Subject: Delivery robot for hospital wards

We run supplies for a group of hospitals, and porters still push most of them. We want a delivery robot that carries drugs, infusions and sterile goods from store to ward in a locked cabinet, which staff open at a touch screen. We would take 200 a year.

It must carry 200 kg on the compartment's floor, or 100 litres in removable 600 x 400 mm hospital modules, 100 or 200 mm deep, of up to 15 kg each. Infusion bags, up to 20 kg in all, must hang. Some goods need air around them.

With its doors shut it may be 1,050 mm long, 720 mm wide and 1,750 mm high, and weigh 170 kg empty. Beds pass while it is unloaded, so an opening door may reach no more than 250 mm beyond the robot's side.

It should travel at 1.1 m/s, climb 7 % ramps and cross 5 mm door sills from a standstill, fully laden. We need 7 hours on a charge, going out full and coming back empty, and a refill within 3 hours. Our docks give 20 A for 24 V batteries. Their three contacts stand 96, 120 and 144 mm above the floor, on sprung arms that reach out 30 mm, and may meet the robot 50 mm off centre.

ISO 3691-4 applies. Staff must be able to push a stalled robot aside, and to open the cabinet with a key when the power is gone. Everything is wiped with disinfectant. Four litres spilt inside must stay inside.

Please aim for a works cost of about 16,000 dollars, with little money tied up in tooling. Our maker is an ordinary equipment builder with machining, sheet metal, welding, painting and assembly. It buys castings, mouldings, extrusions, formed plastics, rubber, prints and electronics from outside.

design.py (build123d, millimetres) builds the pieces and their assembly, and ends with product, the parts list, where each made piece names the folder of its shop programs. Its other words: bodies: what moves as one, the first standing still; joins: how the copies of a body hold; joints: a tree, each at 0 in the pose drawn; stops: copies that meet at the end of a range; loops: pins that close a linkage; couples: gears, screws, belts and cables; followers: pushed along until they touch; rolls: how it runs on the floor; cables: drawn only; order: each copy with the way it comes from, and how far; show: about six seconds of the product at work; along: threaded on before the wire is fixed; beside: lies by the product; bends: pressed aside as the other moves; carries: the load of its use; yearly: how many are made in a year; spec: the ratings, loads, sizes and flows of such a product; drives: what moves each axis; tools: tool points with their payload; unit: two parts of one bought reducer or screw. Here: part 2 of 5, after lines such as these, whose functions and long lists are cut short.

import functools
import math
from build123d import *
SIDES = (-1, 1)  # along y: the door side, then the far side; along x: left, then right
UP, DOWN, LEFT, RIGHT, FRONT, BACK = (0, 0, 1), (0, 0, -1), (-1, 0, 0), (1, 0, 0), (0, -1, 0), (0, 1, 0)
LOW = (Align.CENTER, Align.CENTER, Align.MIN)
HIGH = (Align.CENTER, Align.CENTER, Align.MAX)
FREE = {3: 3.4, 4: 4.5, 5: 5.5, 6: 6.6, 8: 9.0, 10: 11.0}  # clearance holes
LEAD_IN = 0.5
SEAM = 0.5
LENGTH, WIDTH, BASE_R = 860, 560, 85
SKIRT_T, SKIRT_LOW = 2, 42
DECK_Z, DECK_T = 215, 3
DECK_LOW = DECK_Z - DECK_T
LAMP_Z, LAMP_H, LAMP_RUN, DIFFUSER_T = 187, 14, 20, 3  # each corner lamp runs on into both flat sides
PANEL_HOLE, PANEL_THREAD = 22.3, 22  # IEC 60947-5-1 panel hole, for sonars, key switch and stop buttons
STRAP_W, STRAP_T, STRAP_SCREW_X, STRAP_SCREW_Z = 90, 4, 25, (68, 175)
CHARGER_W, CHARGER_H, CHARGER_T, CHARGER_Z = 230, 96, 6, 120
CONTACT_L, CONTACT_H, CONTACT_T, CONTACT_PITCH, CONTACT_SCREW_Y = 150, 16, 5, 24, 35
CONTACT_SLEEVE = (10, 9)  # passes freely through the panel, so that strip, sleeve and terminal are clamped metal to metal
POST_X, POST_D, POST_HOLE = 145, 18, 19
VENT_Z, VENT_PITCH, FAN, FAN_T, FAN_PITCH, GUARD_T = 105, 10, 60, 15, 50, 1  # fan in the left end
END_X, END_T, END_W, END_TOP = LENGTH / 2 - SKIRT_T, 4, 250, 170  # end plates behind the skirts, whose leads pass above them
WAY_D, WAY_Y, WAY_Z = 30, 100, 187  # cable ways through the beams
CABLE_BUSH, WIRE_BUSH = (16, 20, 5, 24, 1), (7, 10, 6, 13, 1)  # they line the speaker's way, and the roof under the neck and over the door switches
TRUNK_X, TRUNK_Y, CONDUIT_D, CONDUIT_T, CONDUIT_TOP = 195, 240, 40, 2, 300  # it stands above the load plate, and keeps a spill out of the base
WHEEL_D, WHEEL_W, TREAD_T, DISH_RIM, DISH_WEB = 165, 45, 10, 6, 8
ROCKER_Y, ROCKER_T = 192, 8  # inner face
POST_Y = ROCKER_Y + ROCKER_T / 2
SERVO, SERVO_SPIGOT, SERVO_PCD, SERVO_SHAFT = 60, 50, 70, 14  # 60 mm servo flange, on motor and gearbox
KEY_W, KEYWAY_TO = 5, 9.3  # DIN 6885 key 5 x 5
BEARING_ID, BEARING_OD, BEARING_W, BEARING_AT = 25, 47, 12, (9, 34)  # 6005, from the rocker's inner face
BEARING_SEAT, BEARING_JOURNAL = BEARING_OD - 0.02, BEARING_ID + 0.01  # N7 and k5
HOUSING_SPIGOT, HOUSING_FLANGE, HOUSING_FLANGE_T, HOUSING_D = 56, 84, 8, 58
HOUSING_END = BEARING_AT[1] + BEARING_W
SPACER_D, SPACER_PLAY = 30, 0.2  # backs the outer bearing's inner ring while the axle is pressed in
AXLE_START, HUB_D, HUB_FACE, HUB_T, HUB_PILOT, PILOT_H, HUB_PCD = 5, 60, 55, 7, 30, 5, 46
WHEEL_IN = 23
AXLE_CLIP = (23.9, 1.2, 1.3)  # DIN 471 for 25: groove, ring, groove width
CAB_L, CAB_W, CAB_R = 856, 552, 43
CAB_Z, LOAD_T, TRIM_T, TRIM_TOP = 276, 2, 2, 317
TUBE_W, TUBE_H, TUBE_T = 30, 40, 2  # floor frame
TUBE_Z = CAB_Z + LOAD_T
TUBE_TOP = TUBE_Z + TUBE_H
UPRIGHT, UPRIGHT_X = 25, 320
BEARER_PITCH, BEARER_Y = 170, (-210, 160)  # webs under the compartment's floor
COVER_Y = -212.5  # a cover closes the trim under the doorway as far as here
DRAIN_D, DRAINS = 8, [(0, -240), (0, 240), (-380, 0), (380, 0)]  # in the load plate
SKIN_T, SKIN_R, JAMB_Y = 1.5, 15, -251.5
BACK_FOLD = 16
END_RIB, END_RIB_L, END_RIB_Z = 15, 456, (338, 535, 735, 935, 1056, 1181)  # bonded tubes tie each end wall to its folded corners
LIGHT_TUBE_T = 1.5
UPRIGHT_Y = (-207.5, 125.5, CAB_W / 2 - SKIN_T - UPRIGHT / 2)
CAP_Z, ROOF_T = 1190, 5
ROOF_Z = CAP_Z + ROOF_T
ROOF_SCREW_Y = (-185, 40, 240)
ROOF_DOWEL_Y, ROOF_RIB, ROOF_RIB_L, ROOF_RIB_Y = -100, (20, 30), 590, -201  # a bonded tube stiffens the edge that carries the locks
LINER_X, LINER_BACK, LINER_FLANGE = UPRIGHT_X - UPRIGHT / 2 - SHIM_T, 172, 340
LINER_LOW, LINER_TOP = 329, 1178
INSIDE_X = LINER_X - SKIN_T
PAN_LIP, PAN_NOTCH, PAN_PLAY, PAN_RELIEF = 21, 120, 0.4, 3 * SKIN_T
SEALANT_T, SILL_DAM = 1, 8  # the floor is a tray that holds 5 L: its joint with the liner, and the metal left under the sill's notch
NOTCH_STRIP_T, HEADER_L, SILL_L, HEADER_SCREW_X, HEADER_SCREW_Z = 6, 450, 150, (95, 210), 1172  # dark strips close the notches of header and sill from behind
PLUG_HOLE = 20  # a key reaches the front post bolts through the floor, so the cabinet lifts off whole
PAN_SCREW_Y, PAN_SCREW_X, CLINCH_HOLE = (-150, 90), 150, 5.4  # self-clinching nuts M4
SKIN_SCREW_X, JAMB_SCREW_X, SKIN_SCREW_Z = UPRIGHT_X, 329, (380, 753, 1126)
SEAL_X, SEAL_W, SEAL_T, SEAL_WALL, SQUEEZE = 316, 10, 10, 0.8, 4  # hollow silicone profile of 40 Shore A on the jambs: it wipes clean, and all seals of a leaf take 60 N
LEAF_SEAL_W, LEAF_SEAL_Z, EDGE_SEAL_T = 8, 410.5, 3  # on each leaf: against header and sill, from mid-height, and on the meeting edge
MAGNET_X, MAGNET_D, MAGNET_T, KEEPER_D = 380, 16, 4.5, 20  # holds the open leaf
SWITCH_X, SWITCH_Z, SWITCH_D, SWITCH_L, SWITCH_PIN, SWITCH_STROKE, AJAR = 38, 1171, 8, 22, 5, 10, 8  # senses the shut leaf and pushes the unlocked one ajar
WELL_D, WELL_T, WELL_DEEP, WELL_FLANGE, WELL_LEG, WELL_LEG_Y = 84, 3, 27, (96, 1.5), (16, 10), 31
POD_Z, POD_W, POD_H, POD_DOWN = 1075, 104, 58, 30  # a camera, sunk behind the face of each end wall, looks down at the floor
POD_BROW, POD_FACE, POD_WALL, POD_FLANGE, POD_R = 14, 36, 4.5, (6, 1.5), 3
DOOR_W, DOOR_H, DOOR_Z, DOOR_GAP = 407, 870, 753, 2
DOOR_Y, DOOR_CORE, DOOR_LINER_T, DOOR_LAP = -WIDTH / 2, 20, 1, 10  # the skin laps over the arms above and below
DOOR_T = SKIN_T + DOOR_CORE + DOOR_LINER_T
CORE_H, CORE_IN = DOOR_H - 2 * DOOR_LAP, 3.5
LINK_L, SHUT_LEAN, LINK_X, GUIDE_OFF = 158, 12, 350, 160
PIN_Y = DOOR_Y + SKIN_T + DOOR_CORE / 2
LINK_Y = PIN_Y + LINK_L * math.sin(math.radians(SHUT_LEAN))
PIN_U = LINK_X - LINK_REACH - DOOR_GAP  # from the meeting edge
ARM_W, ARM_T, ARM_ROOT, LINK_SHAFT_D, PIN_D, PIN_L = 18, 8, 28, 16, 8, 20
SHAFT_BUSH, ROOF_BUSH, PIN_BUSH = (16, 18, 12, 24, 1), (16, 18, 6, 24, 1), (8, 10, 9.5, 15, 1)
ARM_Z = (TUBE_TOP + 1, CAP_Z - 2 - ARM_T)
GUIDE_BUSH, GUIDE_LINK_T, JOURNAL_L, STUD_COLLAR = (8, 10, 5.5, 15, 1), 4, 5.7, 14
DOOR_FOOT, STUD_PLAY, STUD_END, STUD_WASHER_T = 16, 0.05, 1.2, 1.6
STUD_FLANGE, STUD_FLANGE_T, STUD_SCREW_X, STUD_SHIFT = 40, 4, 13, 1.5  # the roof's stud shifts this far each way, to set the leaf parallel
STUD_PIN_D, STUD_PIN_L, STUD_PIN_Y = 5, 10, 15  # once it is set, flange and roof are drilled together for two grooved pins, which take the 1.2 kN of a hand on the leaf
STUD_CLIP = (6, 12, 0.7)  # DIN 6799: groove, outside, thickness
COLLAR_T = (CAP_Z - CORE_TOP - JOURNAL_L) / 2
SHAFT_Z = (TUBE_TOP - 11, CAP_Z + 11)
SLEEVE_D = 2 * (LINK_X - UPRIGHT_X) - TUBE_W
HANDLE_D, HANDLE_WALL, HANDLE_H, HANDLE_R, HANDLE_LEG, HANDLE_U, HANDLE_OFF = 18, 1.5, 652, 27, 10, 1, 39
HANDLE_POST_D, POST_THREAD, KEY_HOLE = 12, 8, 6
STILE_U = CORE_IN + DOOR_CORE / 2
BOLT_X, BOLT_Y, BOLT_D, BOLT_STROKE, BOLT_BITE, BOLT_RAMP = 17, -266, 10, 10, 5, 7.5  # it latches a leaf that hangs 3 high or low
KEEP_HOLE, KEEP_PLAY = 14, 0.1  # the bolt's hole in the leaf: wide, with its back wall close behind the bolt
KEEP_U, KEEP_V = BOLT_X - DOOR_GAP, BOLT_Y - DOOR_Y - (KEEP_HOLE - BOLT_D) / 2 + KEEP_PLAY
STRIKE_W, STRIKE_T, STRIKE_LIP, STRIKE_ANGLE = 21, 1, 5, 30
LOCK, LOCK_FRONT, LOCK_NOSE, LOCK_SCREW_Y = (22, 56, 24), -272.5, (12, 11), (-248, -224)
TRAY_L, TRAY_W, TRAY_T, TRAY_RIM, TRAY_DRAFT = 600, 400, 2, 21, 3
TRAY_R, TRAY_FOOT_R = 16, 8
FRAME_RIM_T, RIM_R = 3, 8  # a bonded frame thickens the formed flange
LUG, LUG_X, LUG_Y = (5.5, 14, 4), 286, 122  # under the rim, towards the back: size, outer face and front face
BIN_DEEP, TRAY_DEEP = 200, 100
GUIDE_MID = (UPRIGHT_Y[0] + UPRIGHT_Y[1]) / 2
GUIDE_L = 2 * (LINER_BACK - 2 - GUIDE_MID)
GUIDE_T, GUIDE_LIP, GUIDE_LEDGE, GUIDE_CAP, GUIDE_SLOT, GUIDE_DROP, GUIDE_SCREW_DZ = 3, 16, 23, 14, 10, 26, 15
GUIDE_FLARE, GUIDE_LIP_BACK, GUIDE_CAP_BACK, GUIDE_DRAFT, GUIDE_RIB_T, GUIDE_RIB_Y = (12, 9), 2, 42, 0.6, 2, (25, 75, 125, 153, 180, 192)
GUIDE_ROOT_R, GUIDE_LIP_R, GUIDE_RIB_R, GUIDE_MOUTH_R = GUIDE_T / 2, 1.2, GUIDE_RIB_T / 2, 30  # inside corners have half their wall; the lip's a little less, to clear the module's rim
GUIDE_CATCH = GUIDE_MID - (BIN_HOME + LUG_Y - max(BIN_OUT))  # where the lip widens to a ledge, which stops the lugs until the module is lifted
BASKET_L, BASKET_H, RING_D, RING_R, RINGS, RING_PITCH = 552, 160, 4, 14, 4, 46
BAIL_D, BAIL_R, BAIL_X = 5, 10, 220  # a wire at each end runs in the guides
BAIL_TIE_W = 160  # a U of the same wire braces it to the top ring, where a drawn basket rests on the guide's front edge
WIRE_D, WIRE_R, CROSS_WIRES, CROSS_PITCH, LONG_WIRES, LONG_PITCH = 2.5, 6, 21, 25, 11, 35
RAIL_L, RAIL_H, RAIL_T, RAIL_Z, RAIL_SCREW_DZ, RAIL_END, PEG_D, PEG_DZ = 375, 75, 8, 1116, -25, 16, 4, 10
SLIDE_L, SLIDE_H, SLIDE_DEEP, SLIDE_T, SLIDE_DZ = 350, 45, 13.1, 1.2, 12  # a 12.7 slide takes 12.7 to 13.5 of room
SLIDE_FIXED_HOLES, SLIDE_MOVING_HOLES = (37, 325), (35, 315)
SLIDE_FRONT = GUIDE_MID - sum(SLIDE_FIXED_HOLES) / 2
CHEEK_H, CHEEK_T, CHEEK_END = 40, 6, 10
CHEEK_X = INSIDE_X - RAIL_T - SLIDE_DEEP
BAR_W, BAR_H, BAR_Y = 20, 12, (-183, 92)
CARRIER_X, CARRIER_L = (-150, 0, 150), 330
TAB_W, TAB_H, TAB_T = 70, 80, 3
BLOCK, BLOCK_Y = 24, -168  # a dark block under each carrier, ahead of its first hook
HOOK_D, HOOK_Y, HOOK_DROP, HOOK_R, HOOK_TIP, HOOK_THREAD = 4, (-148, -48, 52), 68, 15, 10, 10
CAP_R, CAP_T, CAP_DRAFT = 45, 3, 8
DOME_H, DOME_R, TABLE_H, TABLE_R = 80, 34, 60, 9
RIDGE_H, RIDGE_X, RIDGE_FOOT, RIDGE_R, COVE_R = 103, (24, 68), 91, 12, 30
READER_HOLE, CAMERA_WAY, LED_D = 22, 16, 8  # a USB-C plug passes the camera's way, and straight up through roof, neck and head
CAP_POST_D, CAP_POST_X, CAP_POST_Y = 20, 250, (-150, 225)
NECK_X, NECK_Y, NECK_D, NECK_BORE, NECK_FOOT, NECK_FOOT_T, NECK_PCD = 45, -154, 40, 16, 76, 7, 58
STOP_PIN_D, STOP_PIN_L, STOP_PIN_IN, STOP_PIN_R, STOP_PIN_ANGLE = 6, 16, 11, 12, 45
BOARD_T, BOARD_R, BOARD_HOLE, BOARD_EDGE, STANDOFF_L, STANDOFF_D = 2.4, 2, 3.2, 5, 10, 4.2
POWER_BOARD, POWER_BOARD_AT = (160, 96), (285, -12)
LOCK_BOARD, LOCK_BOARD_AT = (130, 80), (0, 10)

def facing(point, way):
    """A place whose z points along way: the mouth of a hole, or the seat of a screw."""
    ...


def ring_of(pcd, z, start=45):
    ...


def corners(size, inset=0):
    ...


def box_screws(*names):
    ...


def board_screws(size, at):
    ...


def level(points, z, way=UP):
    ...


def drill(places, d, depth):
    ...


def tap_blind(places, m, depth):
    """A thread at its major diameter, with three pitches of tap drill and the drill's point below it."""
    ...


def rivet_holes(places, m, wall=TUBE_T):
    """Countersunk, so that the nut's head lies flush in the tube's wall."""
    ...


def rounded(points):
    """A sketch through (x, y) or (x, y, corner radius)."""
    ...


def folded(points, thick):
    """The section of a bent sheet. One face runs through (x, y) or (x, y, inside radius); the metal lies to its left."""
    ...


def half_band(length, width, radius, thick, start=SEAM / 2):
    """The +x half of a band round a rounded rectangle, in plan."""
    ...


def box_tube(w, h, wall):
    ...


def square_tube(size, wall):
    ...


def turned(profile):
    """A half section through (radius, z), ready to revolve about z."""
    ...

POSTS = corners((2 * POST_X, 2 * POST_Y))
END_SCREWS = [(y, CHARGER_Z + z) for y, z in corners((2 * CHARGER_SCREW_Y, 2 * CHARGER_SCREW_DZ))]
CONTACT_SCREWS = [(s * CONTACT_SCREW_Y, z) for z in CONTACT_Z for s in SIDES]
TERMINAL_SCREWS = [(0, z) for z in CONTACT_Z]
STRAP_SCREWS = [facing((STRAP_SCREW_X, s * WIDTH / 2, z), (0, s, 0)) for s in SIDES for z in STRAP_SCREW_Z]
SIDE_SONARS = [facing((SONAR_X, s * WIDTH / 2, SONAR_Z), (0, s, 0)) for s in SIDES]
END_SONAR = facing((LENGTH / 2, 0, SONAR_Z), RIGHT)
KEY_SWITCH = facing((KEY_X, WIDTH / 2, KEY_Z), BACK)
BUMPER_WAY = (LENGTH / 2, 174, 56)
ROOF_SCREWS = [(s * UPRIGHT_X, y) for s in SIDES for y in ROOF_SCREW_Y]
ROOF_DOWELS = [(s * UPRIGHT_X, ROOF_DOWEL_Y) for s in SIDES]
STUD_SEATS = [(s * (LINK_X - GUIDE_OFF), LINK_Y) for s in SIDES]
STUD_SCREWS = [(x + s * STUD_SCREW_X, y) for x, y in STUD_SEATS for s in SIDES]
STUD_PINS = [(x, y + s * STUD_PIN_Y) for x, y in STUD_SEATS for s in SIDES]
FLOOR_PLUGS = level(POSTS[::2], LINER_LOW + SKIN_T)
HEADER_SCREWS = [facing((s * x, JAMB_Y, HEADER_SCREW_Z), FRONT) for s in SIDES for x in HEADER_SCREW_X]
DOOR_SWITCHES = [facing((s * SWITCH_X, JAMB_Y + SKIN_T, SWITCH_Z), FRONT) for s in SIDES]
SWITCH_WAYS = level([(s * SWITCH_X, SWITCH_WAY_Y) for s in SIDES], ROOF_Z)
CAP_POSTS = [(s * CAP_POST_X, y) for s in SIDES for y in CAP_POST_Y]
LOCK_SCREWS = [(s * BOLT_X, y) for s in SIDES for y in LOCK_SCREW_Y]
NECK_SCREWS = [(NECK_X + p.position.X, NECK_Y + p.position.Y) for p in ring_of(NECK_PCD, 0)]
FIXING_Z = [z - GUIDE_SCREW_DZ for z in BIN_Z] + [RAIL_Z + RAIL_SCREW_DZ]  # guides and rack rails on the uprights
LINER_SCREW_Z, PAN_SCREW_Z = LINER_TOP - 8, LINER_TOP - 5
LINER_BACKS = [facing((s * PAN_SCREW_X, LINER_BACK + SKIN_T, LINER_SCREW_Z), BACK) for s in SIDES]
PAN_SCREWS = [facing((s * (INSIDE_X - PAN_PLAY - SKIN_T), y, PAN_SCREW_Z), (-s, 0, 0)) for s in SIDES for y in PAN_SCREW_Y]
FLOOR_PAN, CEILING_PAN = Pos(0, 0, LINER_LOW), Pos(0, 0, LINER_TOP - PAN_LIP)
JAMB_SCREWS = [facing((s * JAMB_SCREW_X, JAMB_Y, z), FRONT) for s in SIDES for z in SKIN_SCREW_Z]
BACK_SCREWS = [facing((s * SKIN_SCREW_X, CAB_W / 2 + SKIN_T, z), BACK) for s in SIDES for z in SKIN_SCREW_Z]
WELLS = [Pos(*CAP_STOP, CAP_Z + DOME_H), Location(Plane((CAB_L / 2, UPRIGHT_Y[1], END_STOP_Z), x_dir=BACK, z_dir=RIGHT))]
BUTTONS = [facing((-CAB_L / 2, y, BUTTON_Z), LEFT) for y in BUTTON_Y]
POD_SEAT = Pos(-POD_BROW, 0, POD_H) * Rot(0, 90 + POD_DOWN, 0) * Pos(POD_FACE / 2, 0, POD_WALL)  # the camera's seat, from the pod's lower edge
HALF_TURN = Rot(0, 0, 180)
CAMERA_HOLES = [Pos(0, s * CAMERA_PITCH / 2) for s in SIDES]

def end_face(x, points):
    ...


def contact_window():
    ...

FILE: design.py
def make_bearing_housing():
    """z runs outward from the rocker's inner face, as for all pieces of the drive."""
    c, spigot, flange, body, seat, recess = LEAD_IN, HOUSING_SPIGOT / 2 - 0.02, HOUSING_FLANGE / 2, HOUSING_D / 2, BEARING_SEAT / 2, SERVO_SPIGOT / 2
    face, inner = ROCKER_T + HOUSING_FLANGE_T, BEARING_AT[0] + BEARING_W
    outside = [(spigot - c, c), (spigot, 2 * c), (spigot, ROCKER_T), (flange, ROCKER_T), (flange, face - c), (flange - c, face), (body, face), (body, HOUSING_END - c), (body - c, HOUSING_END)]
    inside = [(seat + c, HOUSING_END), (seat, HOUSING_END - c), (seat, BEARING_AT[1]), (seat - 3, BEARING_AT[1]), (seat - 3, inner), (seat, inner), (seat, 4 + c), (seat + c, 4), (recess, 4), (recess, 2 * c), (recess + c, c)]
    with BuildPart() as housing:
        revolve(turned(outside + inside), Axis.Z)
        drill(ring_of(SERVO_PCD, face), FREE[5], HOUSING_FLANGE_T)
    return housing.part


def make_wheel_axle():
    c, r, hub, pilot, bore = LEAD_IN, BEARING_JOURNAL / 2, HUB_D / 2, HUB_PILOT / 2 - 0.02, SERVO_SHAFT / 2
    groove, _, slot = AXLE_CLIP
    back, end = HUB_FACE - HUB_T, HUB_FACE + PILOT_H
    outside = [(r - c, AXLE_START), (r, AXLE_START + c), (r, BEARING_AT[0] - slot), (groove / 2, BEARING_AT[0] - slot), (groove / 2, BEARING_AT[0]), (r, BEARING_AT[0]), (r, HOUSING_END), (r + 3, HOUSING_END),
               (r + 3, back), (hub, back), (hub, HUB_FACE - c), (hub - c, HUB_FACE), (pilot, HUB_FACE), (pilot, end - c), (pilot - c, end)]
    with BuildPart() as axle:
        revolve(turned(outside + [(bore, end), (bore, AXLE_START + c), (bore + c, AXLE_START)]), Axis.Z)
        Box(KEYWAY_TO, KEY_W, end, align=(Align.MIN, Align.CENTER, Align.MIN), mode=Mode.SUBTRACT)
        drill(ring_of(HUB_PCD, HUB_FACE), 6, HUB_T)
    return axle.part


def make_bearing_spacer():
    with BuildPart() as spacer:
        with BuildSketch():
            Circle(SPACER_D / 2)
            Circle((BEARING_ID + SPACER_PLAY) / 2, mode=Mode.SUBTRACT)
        extrude(amount=BEARING_AT[1] - BEARING_AT[0] - BEARING_W)
        chamfer(spacer.edges().filter_by(GeomType.CIRCLE), LEAD_IN)
    return spacer.part


def make_wheel_dish():
    c, r, pilot, out, web = LEAD_IN, WHEEL_D / 2 - TREAD_T, HUB_PILOT / 2, WHEEL_IN + WHEEL_W, HUB_FACE + DISH_WEB
    with BuildPart() as dish:
        revolve(turned([(r - DISH_RIM, WHEEL_IN), (r, WHEEL_IN), (r, out), (r - DISH_RIM, out), (r - DISH_RIM, web), (pilot, web), (pilot, HUB_FACE + c), (pilot + c, HUB_FACE), (r - DISH_RIM, HUB_FACE)]), Axis.Z)
        drill(ring_of(HUB_PCD, web), FREE[6], DISH_WEB)
    return dish.part


def make_tread():
    r, out = WHEEL_D / 2, WHEEL_IN + WHEEL_W
    with BuildPart() as tread:
        revolve(turned([(r - TREAD_T, WHEEL_IN), (r, WHEEL_IN, 5), (r, out, 5), (r - TREAD_T, out)]), Axis.Z)
    return tread.part


# ---------------------------------------------------------------- base covers

def lamp_slot(height):
    """The room of one corner lamp, about the middle of its corner."""
    run = LAMP_RUN - LAMP_H / 2
    with BuildPart() as slot:
        with Locations((-run, -run, LAMP_Z)):
            Box(2 * BASE_R, 2 * BASE_R, height, align=(Align.MIN, Align.MIN, Align.CENTER))
        with Locations(facing((-run, 0, LAMP_Z), BACK), facing((0, -run, LAMP_Z), RIGHT)):
            Cylinder(height / 2, BASE_R + 10, align=LOW)
    return slot.part


BASE_CORNERS = [Pos(x, y) * Rot(0, 0, a) for (x, y), a in zip(corners((LENGTH, WIDTH), BASE_R), (180, 90, 270, 0))]


def skirt():
    with BuildPart() as half:
        extrude(Pos(0, 0, SKIRT_LOW) * half_band(LENGTH, WIDTH, BASE_R, SKIRT_T), DECK_Z - SKIRT_LOW)
        with Locations(*BASE_CORNERS[2:]):
            add(lamp_slot(LAMP_H), mode=Mode.SUBTRACT)
        drill(end_face(LENGTH / 2, END_SCREWS), FREE[4], SKIRT_T)
        drill([END_SONAR], PANEL_HOLE, SKIRT_T)
        drill([facing(BUMPER_WAY, RIGHT)], 8, SKIRT_T)
    return half.part


def make_charger_skirt():
    with BuildPart() as half:
        add(skirt())
        extrude(contact_window(), 10, mode=Mode.SUBTRACT)
        drill(SIDE_SONARS + [KEY_SWITCH], PANEL_HOLE, SKIRT_T)
        drill(STRAP_SCREWS, FREE[4], SKIRT_T)
    return half.part


def make_vent_skirt():
    with BuildPart() as half:
        add(skirt())
        with BuildSketch(Plane.YZ.offset(END_X)):
            with Locations((0, VENT_Z)):
                with GridLocations(0, VENT_PITCH, 1, 6):
                    SlotOverall(FAN, 4.5)
        extrude(amount=SKIRT_T, mode=Mode.SUBTRACT)
    return half.part


def make_skirt_strap():
    """Bonded behind the vent skirt's edge; the charger skirt screws to it."""
    low, high = STRAP_SCREW_Z
    with BuildPart() as strap:
        with BuildSketch():
            RectangleRounded(STRAP_W, high - low + 28, 5)
        extrude(amount=STRAP_T)
        drill(level([(STRAP_SCREW_X, s * (high - low) / 2) for s in SIDES], STRAP_T), 4, STRAP_T)
    return strap.part


def corner_band(outer, thick, height, run):
    with BuildPart() as band:
        extrude(Pos(0, 0, LAMP_Z) * folded([(outer, -run), (outer, outer, outer - thick), (-run, outer)], thick), height / 2, both=True)
    return band.part


def make_diffuser():
    with BuildPart() as diffuser:
        add(corner_band(BASE_R - SKIRT_T + DIFFUSER_T, DIFFUSER_T, 2 * LAMP_H, 2 * LAMP_RUN))
        add(lamp_slot(LAMP_H - SEAM), mode=Mode.INTERSECT)
    return diffuser.part


def make_charger_panel():
    with BuildPart() as panel:
        with BuildSketch(Plane.YZ.offset(LENGTH / 2)):
            with Locations((0, CHARGER_Z)):
                RectangleRounded(CHARGER_W, CHARGER_H, 5)
        extrude(amount=CHARGER_T)
        drill(end_face(LENGTH / 2 + CHARGER_T, END_SCREWS + CONTACT_SCREWS), FREE[4], CHARGER_T)
        drill(end_face(LENGTH / 2 + CHARGER_T, TERMINAL_SCREWS), CONTACT_SLEEVE[0] + 1, CHARGER_T)
    return panel.part


def make_contact_strip():
    with BuildPart() as strip:
        with BuildSketch(Plane.YZ):
            RectangleRounded(CONTACT_L, CONTACT_H, 4)
        extrude(amount=CONTACT_T)
        drill(end_face(CONTACT_T, [(k * CONTACT_SCREW_Y, 0) for k in (-1, 0, 1)]), 4, CONTACT_T)
    return strip.part


def make_contact_sleeve():
    with BuildPart() as sleeve:
        Cylinder(CONTACT_SLEEVE[0] / 2, CONTACT_SLEEVE[1], align=LOW)
        chamfer(sleeve.edges().filter_by(GeomType.CIRCLE), LEAD_IN)
        drill([Pos(0, 0, CONTACT_SLEEVE[1])], FREE[4], CONTACT_SLEEVE[1])
    return sleeve.part


def board(size):
    with BuildPart() as bare:
        with BuildSketch():
            RectangleRounded(*size, BOARD_R)
        extrude(amount=BOARD_T)
        drill(level(corners(size, BOARD_EDGE), BOARD_T), BOARD_HOLE, BOARD_T)
    return bare.part


def make_power_board():
    return board(POWER_BOARD)


def make_lock_board():
    return board(LOCK_BOARD)


# ---------------------------------------------------------------- cabinet

def make_load_plate():
    with BuildPart() as plate:
        with BuildSketch(Plane.XY.offset(CAB_Z)):
            RectangleRounded(CAB_L - 2 * TRIM_T, CAB_W - 2 * TRIM_T, CAB_R - TRIM_T)
        extrude(amount=LOAD_T)
        drill(level(POSTS, TUBE_Z), FREE[10], LOAD_T)
        drill(level([(TRUNK_X, TRUNK_Y)], TUBE_Z), CONDUIT_D + 0.3, LOAD_T)
        drill(level(DRAINS, TUBE_Z), DRAIN_D, LOAD_T)
    return plate.part


def make_trim():
    with BuildPart() as trim:
        extrude(Pos(0, 0, CAB_Z) * half_band(CAB_L, CAB_W, CAB_R, TRIM_T), TRIM_TOP - CAB_Z)
    return trim.part


def make_sill_cover():
    """Lies flush in the trim, under the lower arms, and is notched round cross tubes and sleeves; its back edge stands up to the floor pan."""
    low, flat, sleeve = TRIM_TOP - SKIN_T, COVER_Y - 2 * SKIN_T, SLEEVE_D / 2 + SEAM
    notch = [(INSIDE_X, JAMB_Y - SEAM), (LINK_X + sleeve, JAMB_Y - SEAM, sleeve), (LINK_X + sleeve, COVER_Y), (INSIDE_X, COVER_Y)]
    with BuildPart() as cover:
        with BuildSketch(Plane.XY.offset(low)):
            RectangleRounded(CAB_L - 2 * TRIM_T, CAB_W - 2 * TRIM_T, CAB_R - TRIM_T)
            with Locations((0, flat)):
                Rectangle(CAB_L, CAB_W, align=(Align.CENTER, Align.MIN), mode=Mode.SUBTRACT)
            for s in SIDES:
                add(rounded([(s * x, *rest) for x, *rest in notch]), mode=Mode.SUBTRACT)
        extrude(amount=SKIN_T)
        extrude(Plane.YZ * folded([(JAMB_Y, low), (COVER_Y, low, SKIN_T), (COVER_Y, LINER_LOW)], SKIN_T), INSIDE_X, both=True)
    return cover.part


def make_conduit():
    with BuildPart() as conduit:
        with BuildSketch():
            Circle(CONDUIT_D / 2)
            Circle(CONDUIT_D / 2 - CONDUIT_T, mode=Mode.SUBTRACT)
        extrude(amount=CONDUIT_TOP - DECK_LOW)
    return conduit.part


def make_long_tube():
    with BuildPart() as tube:
        extrude(Pos(0, 0, TUBE_H / 2) * (Plane.YZ * box_tube(TUBE_W, TUBE_H, TUBE_T)), UPRIGHT_X - TUBE_W / 2, both=True)
        drill(level([(s * POST_X, 0) for s in SIDES], TUBE_H), 18, TUBE_T)  # lets the bolt's head in
        drill(level([(s * POST_X, 0) for s in SIDES], TUBE_T), FREE[10], TUBE_T)
    return tube.part


def make_cross_tube():
    with BuildPart() as tube:
        extrude(Pos(0, JAMB_Y, TUBE_H / 2) * (Plane.XZ * box_tube(TUBE_W, TUBE_H, TUBE_T)), JAMB_Y - CAB_W / 2 + TRIM_T + SEAM)
    return tube.part


def make_floor_bearer():
    """A web between the long tubes; the compartment's floor lies on its upper edge."""
    y, (front, back), top = POST_Y - TUBE_W / 2, BEARER_Y, LINER_LOW
    outline = [(-y, TUBE_Z), (y, TUBE_Z), (y, TUBE_TOP), (back, TUBE_TOP, 3), (back, top, 3), (front, top, 3), (front, TUBE_TOP, 3), (-y, TUBE_TOP)]
    with BuildPart() as bearer:
        extrude(Plane.YZ * rounded(outline), LOAD_T / 2, both=True)
    return bearer.part


POST_NUTS = [facing((-UPRIGHT / 2, 0, z), LEFT) for z in SKIN_SCREW_Z]
UPRIGHT_NUTS = [facing((-UPRIGHT / 2, 0, z), LEFT) for z in FIXING_Z]
RAIL_NUTS = level([(0, y) for y in ROOF_SCREW_Y], 0)
PAN_NUTS = [facing((s * UPRIGHT / 2, y, PAN_SCREW_Z - CAP_Z), (s, 0, 0)) for s in SIDES for y in PAN_SCREW_Y]  # holes in both walls: one rail suits either side


def make_upright():
    with BuildPart() as tube:
        extrude(Pos(0, 0, TUBE_TOP) * box_tube(UPRIGHT, UPRIGHT, TUBE_T), CAP_Z - UPRIGHT - TUBE_TOP)
        rivet_holes(UPRIGHT_NUTS, 5)
    return tube.part


def make_back_post():
    with BuildPart() as tube:
        extrude(Pos(0, 0, TUBE_TOP) * box_tube(UPRIGHT, UPRIGHT, TUBE_T), CAP_Z - UPRIGHT - TUBE_TOP)
        rivet_holes(POST_NUTS, 4)
    return tube.part


def make_top_rail():
    with BuildPart() as rail:
        extrude(Pos(0, UPRIGHT_Y[0] - UPRIGHT / 2, -UPRIGHT / 2) * (Plane.XZ * box_tube(UPRIGHT, UPRIGHT, TUBE_T)), UPRIGHT_Y[0] - UPRIGHT_Y[2] - UPRIGHT)
        rivet_holes(RAIL_NUTS, 5)
        rivet_holes(PAN_NUTS, 4)
        drill(level([(0, ROOF_DOWEL_Y)], 0), STOP_PIN_D + 0.2, TUBE_T)
    return rail.part


def make_pivot_sleeve():
    with BuildPart() as sleeve:
        Cylinder(SLEEVE_D / 2, TUBE_H, align=LOW)
        Cylinder(SHAFT_BUSH[1] / 2, TUBE_H, align=LOW, mode=Mode.SUBTRACT)
        chamfer(sleeve.edges().filter_by(GeomType.CIRCLE), LEAD_IN)
    return sleeve.part


def make_liner():
    front = JAMB_Y + SKIN_T
    half = [(INSIDE_X, LINER_BACK, SKIN_T), (INSIDE_X, front, SKIN_T), (LINER_FLANGE, front)]
    section = folded([(-x, *rest) for x, *rest in half[::-1]] + half, SKIN_T)
    with BuildPart() as liner:
        extrude(Pos(0, 0, LINER_LOW) * section, LINER_TOP - LINER_LOW)
        drill([facing((s * LINER_X, y, z), (s, 0, 0)) for s in SIDES for y in UPRIGHT_Y[:2] for z in FIXING_Z], FREE[5], SKIN_T)
        drill(LINER_BACKS, FREE[4], SKIN_T)
        drill(PAN_SCREWS, FREE[4], 3 * SKIN_T)
        drill(JAMB_SCREWS, CLINCH_HOLE, 2 * SKIN_T)
    return liner.part


def pan(x, back):
    """Floor or ceiling of the compartment, with its flanges up; the front one is the sill or header."""
    along = folded([(JAMB_Y, PAN_LIP), (JAMB_Y, 0, SKIN_T), (back, 0, SKIN_T), (back, PAN_LIP)], SKIN_T)
    across = folded([(-x, PAN_LIP), (-x, 0, SKIN_T), (x, 0, SKIN_T), (x, PAN_LIP)], SKIN_T)
    with BuildPart() as tray:
        extrude(Plane.YZ * along, x - PAN_RELIEF, both=True)
        extrude(Plane.XZ.offset(-JAMB_Y - PAN_RELIEF) * across, JAMB_Y - back + 2 * PAN_RELIEF)
    return tray.part


def make_floor_pan():
    with BuildPart() as tray:
        add(pan(INSIDE_X - SEALANT_T, LINER_BACK - SEALANT_T))
        with Locations((0, JAMB_Y, SILL_DAM)):
            Box(PAN_NOTCH, 2 * PAN_RELIEF, PAN_LIP, align=LOW, mode=Mode.SUBTRACT)
        drill([FLOOR_PAN.inverse() * p for p in FLOOR_PLUGS], PLUG_HOLE, SKIN_T)
    return tray.part


def make_ceiling_pan():
    with BuildPart() as tray:
        add(pan(INSIDE_X - PAN_PLAY, LINER_BACK))
        with Locations((0, JAMB_Y, 0)):
            Box(PAN_NOTCH, 2 * PAN_RELIEF, 2 * PAN_LIP, mode=Mode.SUBTRACT)
        drill([CEILING_PAN.inverse() * p for p in LINER_BACKS], CLINCH_HOLE, 3 * SKIN_T)
        drill([CEILING_PAN.inverse() * p for p in PAN_SCREWS + HEADER_SCREWS], FREE[4], SKIN_T)
        drill(level([(s * CAP_POST_X, CAP_POST_Y[0]) for s in SIDES], SKIN_T), 12, SKIN_T)  # reach the cap's screws
    return tray.part


def make_sill_strip():
    """Bonded all round behind the sill's notch, clear of the bend."""
    with BuildPart() as strip:
        with BuildSketch(Plane.XZ.offset(-JAMB_Y - SKIN_T)):
            with Locations((0, PAN_LIP)):
                RectangleRounded(SILL_L, PAN_LIP - 2 * SKIN_T, 2, align=(Align.CENTER, Align.MAX))
        extrude(amount=-SKIN_T)
    return strip.part


def make_header_strip():
    """Lies behind the header, clear of the bend; a tab fills the notch."""
    tab = PAN_NOTCH / 2 - SEAM
    half = [(tab, SKIN_T), (tab, 2 * SKIN_T), (HEADER_L / 2, 2 * SKIN_T, 2), (HEADER_L / 2, PAN_LIP, 2)]
    with BuildPart() as strip:
        extrude(Plane.XZ.offset(-JAMB_Y - SKIN_T) * rounded(half + [(-x, *rest) for x, *rest in half[::-1]]), -NOTCH_STRIP_T)
        drill([CEILING_PAN.inverse() * p for p in HEADER_SCREWS], 4, SKIN_T + NOTCH_STRIP_T)
        drill([CEILING_PAN.inverse() * p for p in DOOR_SWITCHES], SWITCH_D, NOTCH_STRIP_T)
    return strip.part

def guide_flange(half, z, side, reach):
    """The lip (side -1) or the cap (side 1) of a guide: both ends turn away from the slot."""
    run, rise = GUIDE_FLARE
    section = folded([(-side * half, z + side * rise), (side * (run - half), z, GUIDE_T), (side * (half - run), z, GUIDE_T), (side * half, z + side * rise)], GUIDE_T)
    with BuildPart() as flange:
        extrude(Plane.YZ.offset(1) * section, reach - 1, taper=GUIDE_DRAFT)
    return flange.part


def guide_ribs():
    """Gussets under the lip, which run out in the web."""
    with BuildPart() as ribs:
        with BuildSketch(Plane.YZ):
            with Locations(*[(s * y, -GUIDE_DROP / 2) for s in SIDES for y in GUIDE_RIB_Y]):
                Rectangle(GUIDE_RIB_T, GUIDE_DROP - GUIDE_T)
        extrude(amount=GUIDE_LIP - 2 * GUIDE_RIB_R, taper=GUIDE_DRAFT)
        foot = -GUIDE_DROP - 2 * GUIDE_RIB_R
        extrude(Plane.XZ * rounded([(0, foot), (GUIDE_LIP, foot), (GUIDE_LIP, -GUIDE_T)]), GUIDE_L / 2, both=True, mode=Mode.SUBTRACT)
    return ribs.part


def make_tray_guide():
    """A moulded channel for a module's rim, alike at both ends so that it suits either wall. x points from the wall into the cabinet; the rim lies on z = 0."""
    end, top, run = GUIDE_L / 2, GUIDE_SLOT + GUIDE_FLARE[1] + 2 * GUIDE_T, GUIDE_FLARE[0]
    lean = (GUIDE_LEDGE - GUIDE_LIP) * math.tan(math.radians(GUIDE_DRAFT))
    with BuildPart() as guide:
        web = rounded([(0, -end), (GUIDE_T / 2, -end), (GUIDE_T, run - end, GUIDE_MOUTH_R), (GUIDE_T, end - run, GUIDE_MOUTH_R), (GUIDE_T / 2, end), (0, end)])
        extrude(Pos(0, 0, -GUIDE_DROP) * web, GUIDE_DROP + top)
        add(guide_flange(end - GUIDE_LIP_BACK, 0, -1, GUIDE_LEDGE))
        fillet(guide.edges(Select.NEW), GUIDE_LIP_R)
        add(guide_flange(end - GUIDE_CAP_BACK, GUIDE_SLOT, 1, GUIDE_CAP))
        fillet(guide.edges(Select.NEW), GUIDE_ROOT_R)
        recess = rounded([(GUIDE_LIP, -GUIDE_CATCH, GUIDE_ROOT_R), (GUIDE_LEDGE, -GUIDE_CATCH - lean), (GUIDE_LEDGE, GUIDE_CATCH + lean), (GUIDE_LIP, GUIDE_CATCH, GUIDE_ROOT_R)])
        extrude(recess, -GUIDE_DROP, mode=Mode.SUBTRACT)
        add(guide_ribs())
        fillet(guide.edges(Select.NEW), GUIDE_RIB_R)
        drill([facing((GUIDE_T, y - GUIDE_MID, -GUIDE_SCREW_DZ), RIGHT) for y in UPRIGHT_Y[:2]], FREE[5], GUIDE_T)
    return guide.part


@functools.cache
def end_skin():
    """Jamb, end wall and a return to the back post; notched above and below for the door's arms."""
    section = folded([(LINER_X, JAMB_Y), (CAB_L / 2, JAMB_Y, SKIN_R - SKIN_T), (CAB_L / 2, CAB_W / 2, CAB_R - SKIN_T), (UPRIGHT_X - UPRIGHT / 2, CAB_W / 2)], SKIN_T)
    with BuildPart() as skin:
        extrude(Pos(0, 0, TUBE_TOP) * section, CAP_Z - SEAM - TUBE_TOP)
        with Locations(*[(CAB_L / 2, JAMB_Y, z + ARM_T / 2) for z in ARM_Z]):
            Box(CAB_L, 2 * (SKIN_R + 6), ARM_T + 3, mode=Mode.SUBTRACT)
        drill(JAMB_SCREWS[3:], FREE[4], SKIN_T)
        drill(BACK_SCREWS[3:], FREE[4], 2 * SKIN_T)
        with BuildSketch(Plane.YZ.offset(CAB_L / 2)):  # takes the camera's pod
            with Locations((0, POD_Z + POD_H / 2)):
                RectangleRounded(POD_W + 2 * SEAM, POD_H + 2 * SEAM, SEAM)
        extrude(amount=-SKIN_T, mode=Mode.SUBTRACT)
    return skin.part


def make_right_skin():
    with BuildPart() as skin:
        add(end_skin())
        drill(WELLS[1:], WELL_D + 2 * SEAM, SKIN_T)
    return skin.part


def make_left_skin():
    with BuildPart() as skin:
        add(mirror(end_skin(), Plane.YZ, mode=Mode.PRIVATE))
        drill(BUTTONS, PANEL_HOLE, SKIN_T)
    return skin.part


def make_end_rib():
    with BuildPart() as rib:
        extrude(Plane.XZ * square_tube(END_RIB, LIGHT_TUBE_T), END_RIB_L / 2, both=True)
    return rib.part


def make_back_skin():
    """Its top and bottom edges are folded in between the posts."""
    face, top = CAB_W / 2 + SKIN_T, CAP_Z - SEAM
    section = folded([(face - BACK_FOLD, TUBE_TOP), (face, TUBE_TOP, SKIN_T), (face, top, SKIN_T), (face - BACK_FOLD, top)], SKIN_T)
    with BuildPart() as skin:
        extrude(Plane.YZ * section, UPRIGHT_X + UPRIGHT / 2, both=True)
        with Locations(*[(s * UPRIGHT_X, face, z) for s in SIDES for z in (TUBE_TOP, top)]):
            Box(UPRIGHT + 4, 2 * BACK_FOLD, 6 * SKIN_T, mode=Mode.SUBTRACT)
        drill(BACK_SCREWS, FREE[4], SKIN_T)
    return skin.part


def stop_well(reach):
    """Sinks a stop button in a cover; two legs take the blow to the frame."""
    r, flange, floor, hole = WELL_D / 2, WELL_FLANGE[0] / 2, -WELL_DEEP - WELL_T, PANEL_HOLE / 2
    profile = [(hole, floor), (r, floor, 2 * WELL_T), (r, 0), (flange, 0), (flange, WELL_FLANGE[1], 1), (r - WELL_T, WELL_FLANGE[1], WELL_T), (r - WELL_T, -WELL_DEEP, WELL_T), (hole, -WELL_DEEP)]
    with BuildPart() as well:
        revolve(turned(profile), Axis.Z)
        with BuildSketch(Plane.XY.offset(-reach)):
            with Locations(*[(0, s * WELL_LEG_Y) for s in SIDES]):
                RectangleRounded(*WELL_LEG, 3)
        extrude(amount=reach - WELL_DEEP - WELL_T / 2)
    return well.part


def make_cap_well():
    return stop_well(DOME_H - ROOF_T - SEAM)


def make_end_well():
    return stop_well(CAB_L / 2 - UPRIGHT_X - UPRIGHT / 2 - SEAM)


def make_camera_pod():
    """A well in the end wall, from its lower edge; x points outward. Its floor slopes out of the camera's view."""
    rim, proud = POD_FLANGE
    heel = Vector(-POD_BROW, POD_H) + Vector(0, -POD_FACE).rotate(Axis.Z, -POD_DOWN)
    outline = [(0, POD_H), (-POD_BROW, POD_H, POD_R), (heel.X, heel.Y, POD_R), (0, 0)]
    with BuildPart() as pod:
        extrude(Plane.XZ * rounded(outline), POD_W / 2, both=True)
        with BuildSketch(Plane.YZ):
            with Locations((0, POD_H / 2)):
                RectangleRounded(POD_W + 2 * rim, POD_H + 2 * rim, rim)
        extrude(amount=proud)
        with BuildSketch(Plane.XZ):
            add(rounded([(POD_H, POD_H), *[p[:2] for p in outline[1:]], (POD_H, 0)]))
            offset(amount=-POD_WALL, kind=Kind.INTERSECTION)
        extrude(amount=POD_W / 2 - POD_WALL, both=True, mode=Mode.SUBTRACT)
        drill([POD_SEAT], CAMERA_WAY - 2, POD_WALL)
        drill([POD_SEAT * p for p in CAMERA_HOLES], FREE[3], POD_WALL)
    return pod.part


def seal_section(width, height):
    """A hollow D that stands on its self-adhesive back."""
    crown = min(width / 2, height - SEAL_WALL) - SEAM
    with BuildSketch() as section:
        for inset, mode in ((0, Mode.ADD), (SEAL_WALL, Mode.SUBTRACT)):
            x, top = width / 2 - inset, height - inset
            add(rounded([(-x, inset), (x, inset), (x, top, crown - inset), (-x, top, crown - inset)]), mode=mode)
    return section.sketch


def make_door_seal():
    with BuildPart() as seal:
        extrude(HALF_TURN * seal_section(SEAL_W, SEAL_T), LEAF_SEAL_Z - SEAM - LEAF_SEAL_W / 2, both=True)
    return seal.part


def make_leaf_seal():
    with BuildPart() as seal:
        extrude(Plane((0, 0, 0), x_dir=DOWN, z_dir=RIGHT) * seal_section(LEAF_SEAL_W, SEAL_T), SEAL_X + SEAL_W / 2 + SEAM)
    return seal.part


def make_edge_seal():
    with BuildPart() as seal:
        extrude(Pos(0, -SEAL_W / 2) * Rot(0, 0, 90) * seal_section(SEAL_W, EDGE_SEAL_T), CORE_H / 2, both=True)
    return seal.part


def make_door_keeper():
    with BuildPart() as keeper:
        Cylinder(KEEPER_D / 2, SEAL_T - MAGNET_T, align=LOW)
    return keeper.part


def make_roof_rib():
    with BuildPart() as rib:
        with BuildSketch(Plane.YZ):
            Rectangle(*ROOF_RIB)
            Rectangle(ROOF_RIB[0] - 2 * TUBE_T, ROOF_RIB[1] - 2 * TUBE_T, mode=Mode.SUBTRACT)
        extrude(amount=ROOF_RIB_L / 2, both=True)
    return rib.part


def make_roof():
    with BuildPart() as roof:
        with BuildSketch(Plane.XY.offset(CAP_Z)):
            RectangleRounded(LENGTH - 12, WIDTH - 12, CAP_R - 6)
            with Locations(*[(s * 195, 40) for s in SIDES]):  # windows save weight
                RectangleRounded(190, 290, 25, mode=Mode.SUBTRACT)
            with Locations(*[(s * 372, 20) for s in SIDES]):
                RectangleRounded(50, 400, 20, mode=Mode.SUBTRACT)
            for s in SIDES:  # notches for the locks' noses
                SlotCenterPoint((s * BOLT_X, DOOR_Y), (s * BOLT_X, BOLT_Y), LOCK_NOSE[0] + 2 * SEAM, mode=Mode.SUBTRACT)
        extrude(amount=ROOF_T)
        drill(level([(TRUNK_X, TRUNK_Y)], ROOF_Z), WAY_D, ROOF_T)
        drill(level(ROOF_SCREWS + CAP_POSTS, ROOF_Z), FREE[5], ROOF_T)
        drill(level([(s * LINK_X, LINK_Y) for s in SIDES], ROOF_Z), SHAFT_BUSH[1], ROOF_T)
        drill(level(STUD_SEATS, ROOF_Z), STUD_COLLAR + 2 * STUD_SHIFT, ROOF_T)
        drill(level(ROOF_DOWELS, ROOF_Z), STOP_PIN_D, ROOF_T)
        drill(SWITCH_WAYS, WIRE_BUSH[1], ROOF_T)
        drill(level([(NECK_X, NECK_Y)], ROOF_Z), CABLE_BUSH[1], ROOF_T)
        drill(level(STUD_PINS, ROOF_Z), STUD_PIN_D, ROOF_T)
        drill(level(LOCK_SCREWS + STUD_SCREWS + box_screws("Radio"), ROOF_Z), 4, ROOF_T)
        drill(level(NECK_SCREWS, ROOF_Z), 5, ROOF_T)
        drill(level(board_screws(LOCK_BOARD, LOCK_BOARD_AT), ROOF_Z), STANDOFF_D, ROOF_T)
    return roof.part


# ---------------------------------------------------------------- doors: x from the meeting edge, y in from the face, z from mid-height

HANDLE_SEATS = [facing((STILE_U, 0, s * HANDLE_H / 2), FRONT) for s in SIDES]


def make_door_skin():
    section = folded([(0, DOOR_T), (0, 0, SKIN_T), (DOOR_W, 0, SKIN_T), (DOOR_W, DOOR_T)], SKIN_T)
    with BuildPart() as skin:
        extrude(section, DOOR_H / 2, both=True)
        with Locations(*[(x, 0, s * DOOR_H / 2) for x in (0, DOOR_W) for s in SIDES]):  # the flanges stop short of the arms
            Box(6 * SKIN_T, 2 * DOOR_T, 2 * DOOR_LAP, mode=Mode.SUBTRACT)
        drill(HANDLE_SEATS, FREE[5], SKIN_T)
    return skin.part


def make_door_liner():
    with BuildPart() as liner:
        with BuildSketch(Plane.XZ.offset(-DOOR_T)):
            with Locations((DOOR_W / 2, 0)):
                RectangleRounded(DOOR_W - 2 * (SKIN_T + SEAM), CORE_H, 2)
        extrude(amount=DOOR_LINER_T)
        drill([p * Pos(0, 0, DOOR_LINER_T - DOOR_T) for p in HANDLE_SEATS], KEY_HOLE, DOOR_LINER_T)  # a hexagon key reaches the handle's screws
    return liner.part


def make_door_rail():
    """Seats for the link's bush and the guide's stud, and the lock bolt's hole."""
    with BuildPart() as rail:
        with Locations((DOOR_W / 2, SKIN_T + DOOR_CORE / 2)):
            Box(DOOR_W - 2 * CORE_IN, DOOR_CORE, DOOR_CORE)
        drill(level([(PIN_U, PIN_Y - DOOR_Y)], DOOR_CORE / 2), PIN_BUSH[1], DOOR_CORE)
        drill(level([(PIN_U - GUIDE_OFF, PIN_Y - DOOR_Y)], DOOR_CORE / 2), PIN_D, DOOR_CORE)
        drill(level([(KEEP_U, KEEP_V)], DOOR_CORE / 2), KEEP_HOLE, DOOR_CORE)
    return rail.part


def make_door_stile():
    with BuildPart() as stile:
        extrude(Pos(STILE_U, SKIN_T + DOOR_CORE / 2) * square_tube(DOOR_CORE, TUBE_T), CORE_H / 2 - DOOR_CORE, both=True)
        drill(HANDLE_SEATS, FREE[5], SKIN_T + TUBE_T)
        drill([p * Pos(0, 0, -DOOR_CORE / 2) for p in HANDLE_SEATS], 10.5, DOOR_CORE)  # lets the screw's head in
    return stile.part


def make_outer_stile():
    with BuildPart() as stile:
        extrude(square_tube(DOOR_CORE, LIGHT_TUBE_T), CORE_H / 2 - DOOR_CORE, both=True)
    return stile.part


def make_strike_plate():
    """Lies on the top rail, round the bolt's hole; its lip meets the bolt's ramp."""
    knee, lip = DOOR_T + SEAM, Vector(STRIKE_LIP, 0).rotate(Axis.Z, -STRIKE_ANGLE)
    with BuildPart() as strike:
        extrude(Plane.YZ * folded([(SKIN_T + SEAM, 0), (knee, 0, STRIKE_T), (knee + lip.X, lip.Y)], STRIKE_T), STRIKE_W / 2, both=True)
        drill([Pos(0, KEEP_V, STRIKE_T)], KEEP_HOLE, STRIKE_T)
    return strike.part


def make_handle():
    with BuildPart() as handle:
        with BuildLine(Plane.XZ) as path:
            reach = HANDLE_LEG + HANDLE_R
            FilletPolyline((0, -HANDLE_H / 2), (reach, -HANDLE_H / 2), (reach, HANDLE_H / 2), (0, HANDLE_H / 2), radius=HANDLE_R)
        with BuildSketch(Plane((0, 0, -HANDLE_H / 2), z_dir=RIGHT)):
            Circle(HANDLE_D / 2)
            Circle(HANDLE_D / 2 - HANDLE_WALL, mode=Mode.SUBTRACT)
        sweep(path=path.wire())
    return handle.part


def make_handle_post():
    with BuildPart() as post:
        Cylinder(HANDLE_POST_D / 2, HANDLE_OFF - HANDLE_D / 2, align=LOW)
        tap_blind([Rot(180, 0, 0)], 5, POST_THREAD)
    return post.part


def make_link_shaft():
    with BuildPart() as shaft:
        Cylinder(LINK_SHAFT_D / 2, SHAFT_Z[1] - SHAFT_Z[0], align=LOW)
        chamfer(shaft.edges().filter_by(GeomType.CIRCLE), 2 * LEAD_IN)
    return shaft.part


PIN_SET_AT = facing((LINK_L, ARM_W / 2, ARM_T / 2), BACK)


def make_link_arm():
    """Tapers from shaft to pin; a set screw holds the pin, so that the leaf can be taken off."""
    taper = math.degrees(math.asin((ARM_ROOT - ARM_W) / 2 / LINK_L))
    root, tip = Vector(0, ARM_ROOT / 2).rotate(Axis.Z, -taper), Vector(LINK_L, 0) + Vector(0, ARM_W / 2).rotate(Axis.Z, -taper)
    with BuildPart() as arm:
        with BuildSketch():
            with BuildLine():
                Line(root, tip)
                ThreePointArc(tip, (LINK_L + ARM_W / 2, 0), (tip.X, -tip.Y))
                Line((tip.X, -tip.Y), (root.X, -root.Y))
                ThreePointArc((root.X, -root.Y), (-ARM_ROOT / 2, 0), root)
            make_face()
        extrude(amount=ARM_T)
        drill([Pos(0, 0, ARM_T)], LINK_SHAFT_D + 0.2, ARM_T)
        drill([Pos(LINK_L, 0, ARM_T)], PIN_D, ARM_T)
        drill([PIN_SET_AT * Pos(0, 0, 1)], 4, ARM_W / 2 + 1)
    return arm.part


def make_guide_link():
    with BuildPart() as link:
        with BuildSketch():
            SlotCenterPoint((LINK_L / 2, 0), (LINK_L, 0), ARM_W)
        extrude(amount=GUIDE_LINK_T)
        drill(level([(0, 0), (LINK_L, 0)], GUIDE_LINK_T), GUIDE_BUSH[1], GUIDE_LINK_T)
    return link.part


def stud(foot):
    """A clip keeps the guide link on its journal; foot is the half section below the collar."""
    c, r, collar = 0.3, PIN_D / 2, STUD_COLLAR / 2
    groove, top, slot = STUD_CLIP[0] / 2, COLLAR_T + JOURNAL_L, STUD_CLIP[2] + 0.05
    end = top + slot + STUD_END
    with BuildPart() as pivot:
        revolve(turned([*foot, (collar, COLLAR_T), (r, COLLAR_T), (r, top), (groove, top), (groove, top + slot), (r, top + slot), (r, end - c), (r - c, end), (0, end)]), Axis.Z)
    return pivot.part


def make_door_stud():
    """Bonded into a reamed hole of the leaf's top rail with retaining compound."""
    r = (PIN_D - STUD_PLAY) / 2
    return stud([(0, -DOOR_FOOT), (r - LEAD_IN, -DOOR_FOOT), (r, LEAD_IN - DOOR_FOOT), (r, 0), (STUD_COLLAR / 2, 0)])


def make_roof_stud():
    """Goes down through the roof into the guide link; two screws clamp its flange once the leaf hangs parallel, and two pins then keep it there."""
    r, back = STUD_FLANGE / 2, -ROOF_T - STUD_FLANGE_T
    with BuildPart() as pivot:
        add(stud([(0, back), (r, back), (r, -ROOF_T - LEAD_IN), (r - LEAD_IN, -ROOF_T), (STUD_COLLAR / 2, -ROOF_T)]))
        drill(level([(s * STUD_SCREW_X, 0) for s in SIDES], -ROOF_T), 4 + 2 * STUD_SHIFT, STUD_FLANGE_T)
        drill(level([(0, s * STUD_PIN_Y) for s in SIDES], -ROOF_T), STUD_PIN_D, STUD_FLANGE_T)
    return pivot.part


# ---------------------------------------------------------------- modules

def tray_body(deep, inset):
    """A tray upside down, as it lies on its forming tool."""
    with BuildPart() as body:
        with BuildSketch():
            RectangleRounded(TRAY_L - 2 * (TRAY_RIM + inset), TRAY_W - 2 * (TRAY_RIM + inset), TRAY_R + deep * math.tan(math.radians(TRAY_DRAFT)) / 2 - inset)
        extrude(amount=deep - inset, taper=TRAY_DRAFT)
        fillet(body.edges().group_by(Axis.Z)[-1], TRAY_FOOT_R - inset)
    return body.part


def tray(deep):
    with BuildPart() as shell:
        with BuildSketch():
            RectangleRounded(TRAY_L, TRAY_W, RIM_R)
        extrude(amount=TRAY_T)
        add(tray_body(deep, 0))
        add(tray_body(deep, TRAY_T), mode=Mode.SUBTRACT)
    return shell.part


@functools.cache
def make_bin():
    return tray(BIN_DEEP)


def make_shallow_tray():
    return tray(TRAY_DEEP)


def make_rim_frame():
    with BuildPart() as frame:
        with BuildSketch():
            RectangleRounded(TRAY_L, TRAY_W, RIM_R)
            RectangleRounded(TRAY_L - 2 * (TRAY_RIM + TRAY_T), TRAY_W - 2 * (TRAY_RIM + TRAY_T), TRAY_R + FRAME_RIM_T, mode=Mode.SUBTRACT)
        extrude(amount=FRAME_RIM_T)
    return frame.part


def lug(width):
    with BuildPart() as block:
        Box(width, *LUG[1:], align=(Align.CENTER, Align.MIN, Align.MAX))
    return block.part


def make_bin_lug():
    return lug(LUG[0])


def make_basket_lug():
    return lug(LUG_X - BASKET_L / 2)


def bent_wire(points, radius, d):
    with BuildPart() as wire:
        with BuildLine() as path:
            FilletPolyline(*points, radius=radius)
        with BuildSketch(Plane(points[0], z_dir=Vector(points[1]) - Vector(points[0]))):
            Circle(d / 2)
        sweep(path=path.wire())
    return wire.part


RING_X, RING_Y = (BASKET_L - RING_D) / 2, (TRAY_W - BAIL_D) / 2
WIRE_IN = (RING_D + WIRE_D) / 2
RING_PATH = [(SEAM / 2, -RING_Y, 0), (RING_X, -RING_Y, 0), (RING_X, RING_Y, 0), (-RING_X, RING_Y, 0), (-RING_X, -RING_Y, 0), (-SEAM / 2, -RING_Y, 0)]
CROSS_PATH = [(0, s * (RING_Y - WIRE_IN), z) for s, z in ((-1, BASKET_H), (-1, WIRE_D / 2), (1, WIRE_D / 2), (1, BASKET_H))]
LONG_PATH = [(s * (RING_X - WIRE_IN), 0, z) for s, z in ((-1, BASKET_H), (-1, 1.5 * WIRE_D), (1, 1.5 * WIRE_D), (1, BASKET_H))]
BAIL_PATH = [(x, s * RING_Y, BAIL_D / 2) for x, s in ((BAIL_X, -1), ((TRAY_L - BAIL_D) / 2, -1), ((TRAY_L - BAIL_D) / 2, 1), (BAIL_X, 1))]
BAIL_TIE_PATH = [(x, s * BAIL_TIE_W / 2, BAIL_D / 2) for x, s in ((TRAY_L / 2 - BAIL_D, -1), (RING_X, -1), (RING_X, 1), (TRAY_L / 2 - BAIL_D, 1))]


def make_basket_ring():
    return bent_wire(RING_PATH, RING_R, RING_D)


def make_basket_cross_wire():
    return bent_wire(CROSS_PATH, WIRE_R, WIRE_D)


def make_basket_long_wire():
    return bent_wire(LONG_PATH, WIRE_R, WIRE_D)


def make_basket_bail():
    return bent_wire(BAIL_PATH, BAIL_R, BAIL_D)


def make_basket_tie():
    """Its back lies along the top ring, and its legs butt against the bail."""
    return bent_wire(BAIL_TIE_PATH, BAIL_R, BAIL_D)


def rail_pegs(side):
    return [facing((RAIL_T / 2, side * RAIL_L / 2, s * PEG_DZ), (0, side, 0)) for s in SIDES]


def make_rack_rail():
    """x points from the wall into the cabinet."""
    with BuildPart() as rail:
        Box(RAIL_T, RAIL_L, RAIL_H, align=(Align.MIN, Align.CENTER, Align.CENTER))
        drill([facing((RAIL_T, y - GUIDE_MID, RAIL_SCREW_DZ), RIGHT) for y in UPRIGHT_Y[:2]], FREE[5], RAIL_T)
        drill([facing((RAIL_T, SLIDE_FRONT + y - GUIDE_MID, SLIDE_DZ), RIGHT) for y in SLIDE_FIXED_HOLES], 4, RAIL_T)
        drill(rail_pegs(-1) + rail_pegs(1), PEG_D + 0.2, 8)
    return rail.part


def make_rail_end():
    with BuildPart() as end:
        Box(RAIL_T, RAIL_H, RAIL_END - 2, align=LOW)
        fillet(end.edges().group_by(Axis.Z)[-1], 2)
        with GridLocations(0, 2 * PEG_DZ, 1, 2):
            Cylinder(PEG_D / 2, 6, align=HIGH)
    return end.part


def make_rack_cheek():
    with BuildPart() as cheek:
        Box(CHEEK_T, SLIDE_L, CHEEK_H)
        drill([facing((CHEEK_T / 2, y - SLIDE_L / 2, 0), RIGHT) for y in SLIDE_MOVING_HOLES], 4, CHEEK_T)
    return cheek.part


def make_cheek_end():
    with BuildPart() as end:
        Box(CHEEK_T, CHEEK_END, CHEEK_H, align=(Align.CENTER, Align.MAX, Align.CENTER))
        fillet(end.edges().group_by(Axis.Y)[0], 2)
    return end.part


def make_rack_bar():
    with BuildPart() as bar:
        Box(2 * (CHEEK_X - CHEEK_T), BAR_W, BAR_H, align=LOW)
    return bar.part


def make_hook_carrier():
    with BuildPart() as carrier:
        Box(BAR_W, CARRIER_L, BAR_H, align=(Align.CENTER, Align.MIN, Align.MIN))
        drill(level([(0, y - SLIDE_FRONT) for y in HOOK_Y], BAR_H), HOOK_D, BAR_H)
    return carrier.part


def make_carrier_tab():
    with BuildPart() as tab:
        with BuildSketch(Plane.XZ):
            RectangleRounded(TAB_W, TAB_H, 4, align=(Align.CENTER, Align.MAX))
        extrude(amount=TAB_T)
    return tab.part


def make_carrier_block():
    with BuildPart() as block:
        Box(BAR_W, BLOCK, BLOCK, align=HIGH)
        fillet(block.edges().group_by(Axis.Z)[0], 2)
    return block.part


def make_hook():
    with BuildPart() as hook:
        with BuildLine(Plane.XZ) as path:
            Line((0, HOOK_THREAD), (0, -HOOK_DROP))
            ThreePointArc((0, -HOOK_DROP), (-HOOK_R, -HOOK_DROP - HOOK_R), (-2 * HOOK_R, -HOOK_DROP))
            Line((-2 * HOOK_R, -HOOK_DROP), (-2 * HOOK_R, HOOK_TIP - HOOK_DROP))
        with BuildSketch(Plane.XY.offset(HOOK_THREAD)):
            Circle(HOOK_D / 2)
        sweep(path=path.wire())
    return hook.part


# ---------------------------------------------------------------- cap

@functools.cache
def cap_body(inset=0, below=0):
    """A dome at the left, a ridge across the middle and a low table at the right, all inside one drafted hull."""
    side = inset / math.cos(math.radians(CAP_DRAFT)) - below * math.tan(math.radians(CAP_DRAFT))

    def hull(top):
        with BuildPart() as drafted:
            with BuildSketch(Plane.XY.offset(-below)):
                RectangleRounded(LENGTH - 2 * side, WIDTH - 2 * side, CAP_R - side)
            extrude(amount=top + below, taper=CAP_DRAFT)
        return drafted.part

    with BuildPart() as dome:
        add(hull(DOME_H - inset))
        fillet(dome.edges().group_by(Axis.Z)[-1], DOME_R - inset)
        split(bisect_by=Plane.YZ.offset(NECK_X), keep=Keep.BOTTOM)
    with BuildPart() as body:
        with BuildSketch(Plane.XZ):
            add(rounded([(0, -TABLE_H), (LENGTH, -TABLE_H), (LENGTH, TABLE_H), (RIDGE_FOOT, TABLE_H, COVE_R), (RIDGE_X[1], RIDGE_H, RIDGE_R), (RIDGE_X[0], RIDGE_H, RIDGE_R)]))
            if inset:
                offset(amount=-inset, kind=Kind.INTERSECTION)
        extrude(amount=WIDTH, both=True)
        add(hull(RIDGE_H + 5), mode=Mode.INTERSECT)
        faces = body.faces().sort_by(Axis.Z)[1:]
        walls = [f for f in faces if abs(f.normal_at().Y) > 0.3 or f.center().X > LENGTH / 2 - 20]
        wall_edges = {e for f in walls for e in f.edges()}
        fillet([e for f in faces if f not in walls for e in f.edges() if e in wall_edges], TABLE_R - inset)
        add(dome.part)
    return body.part
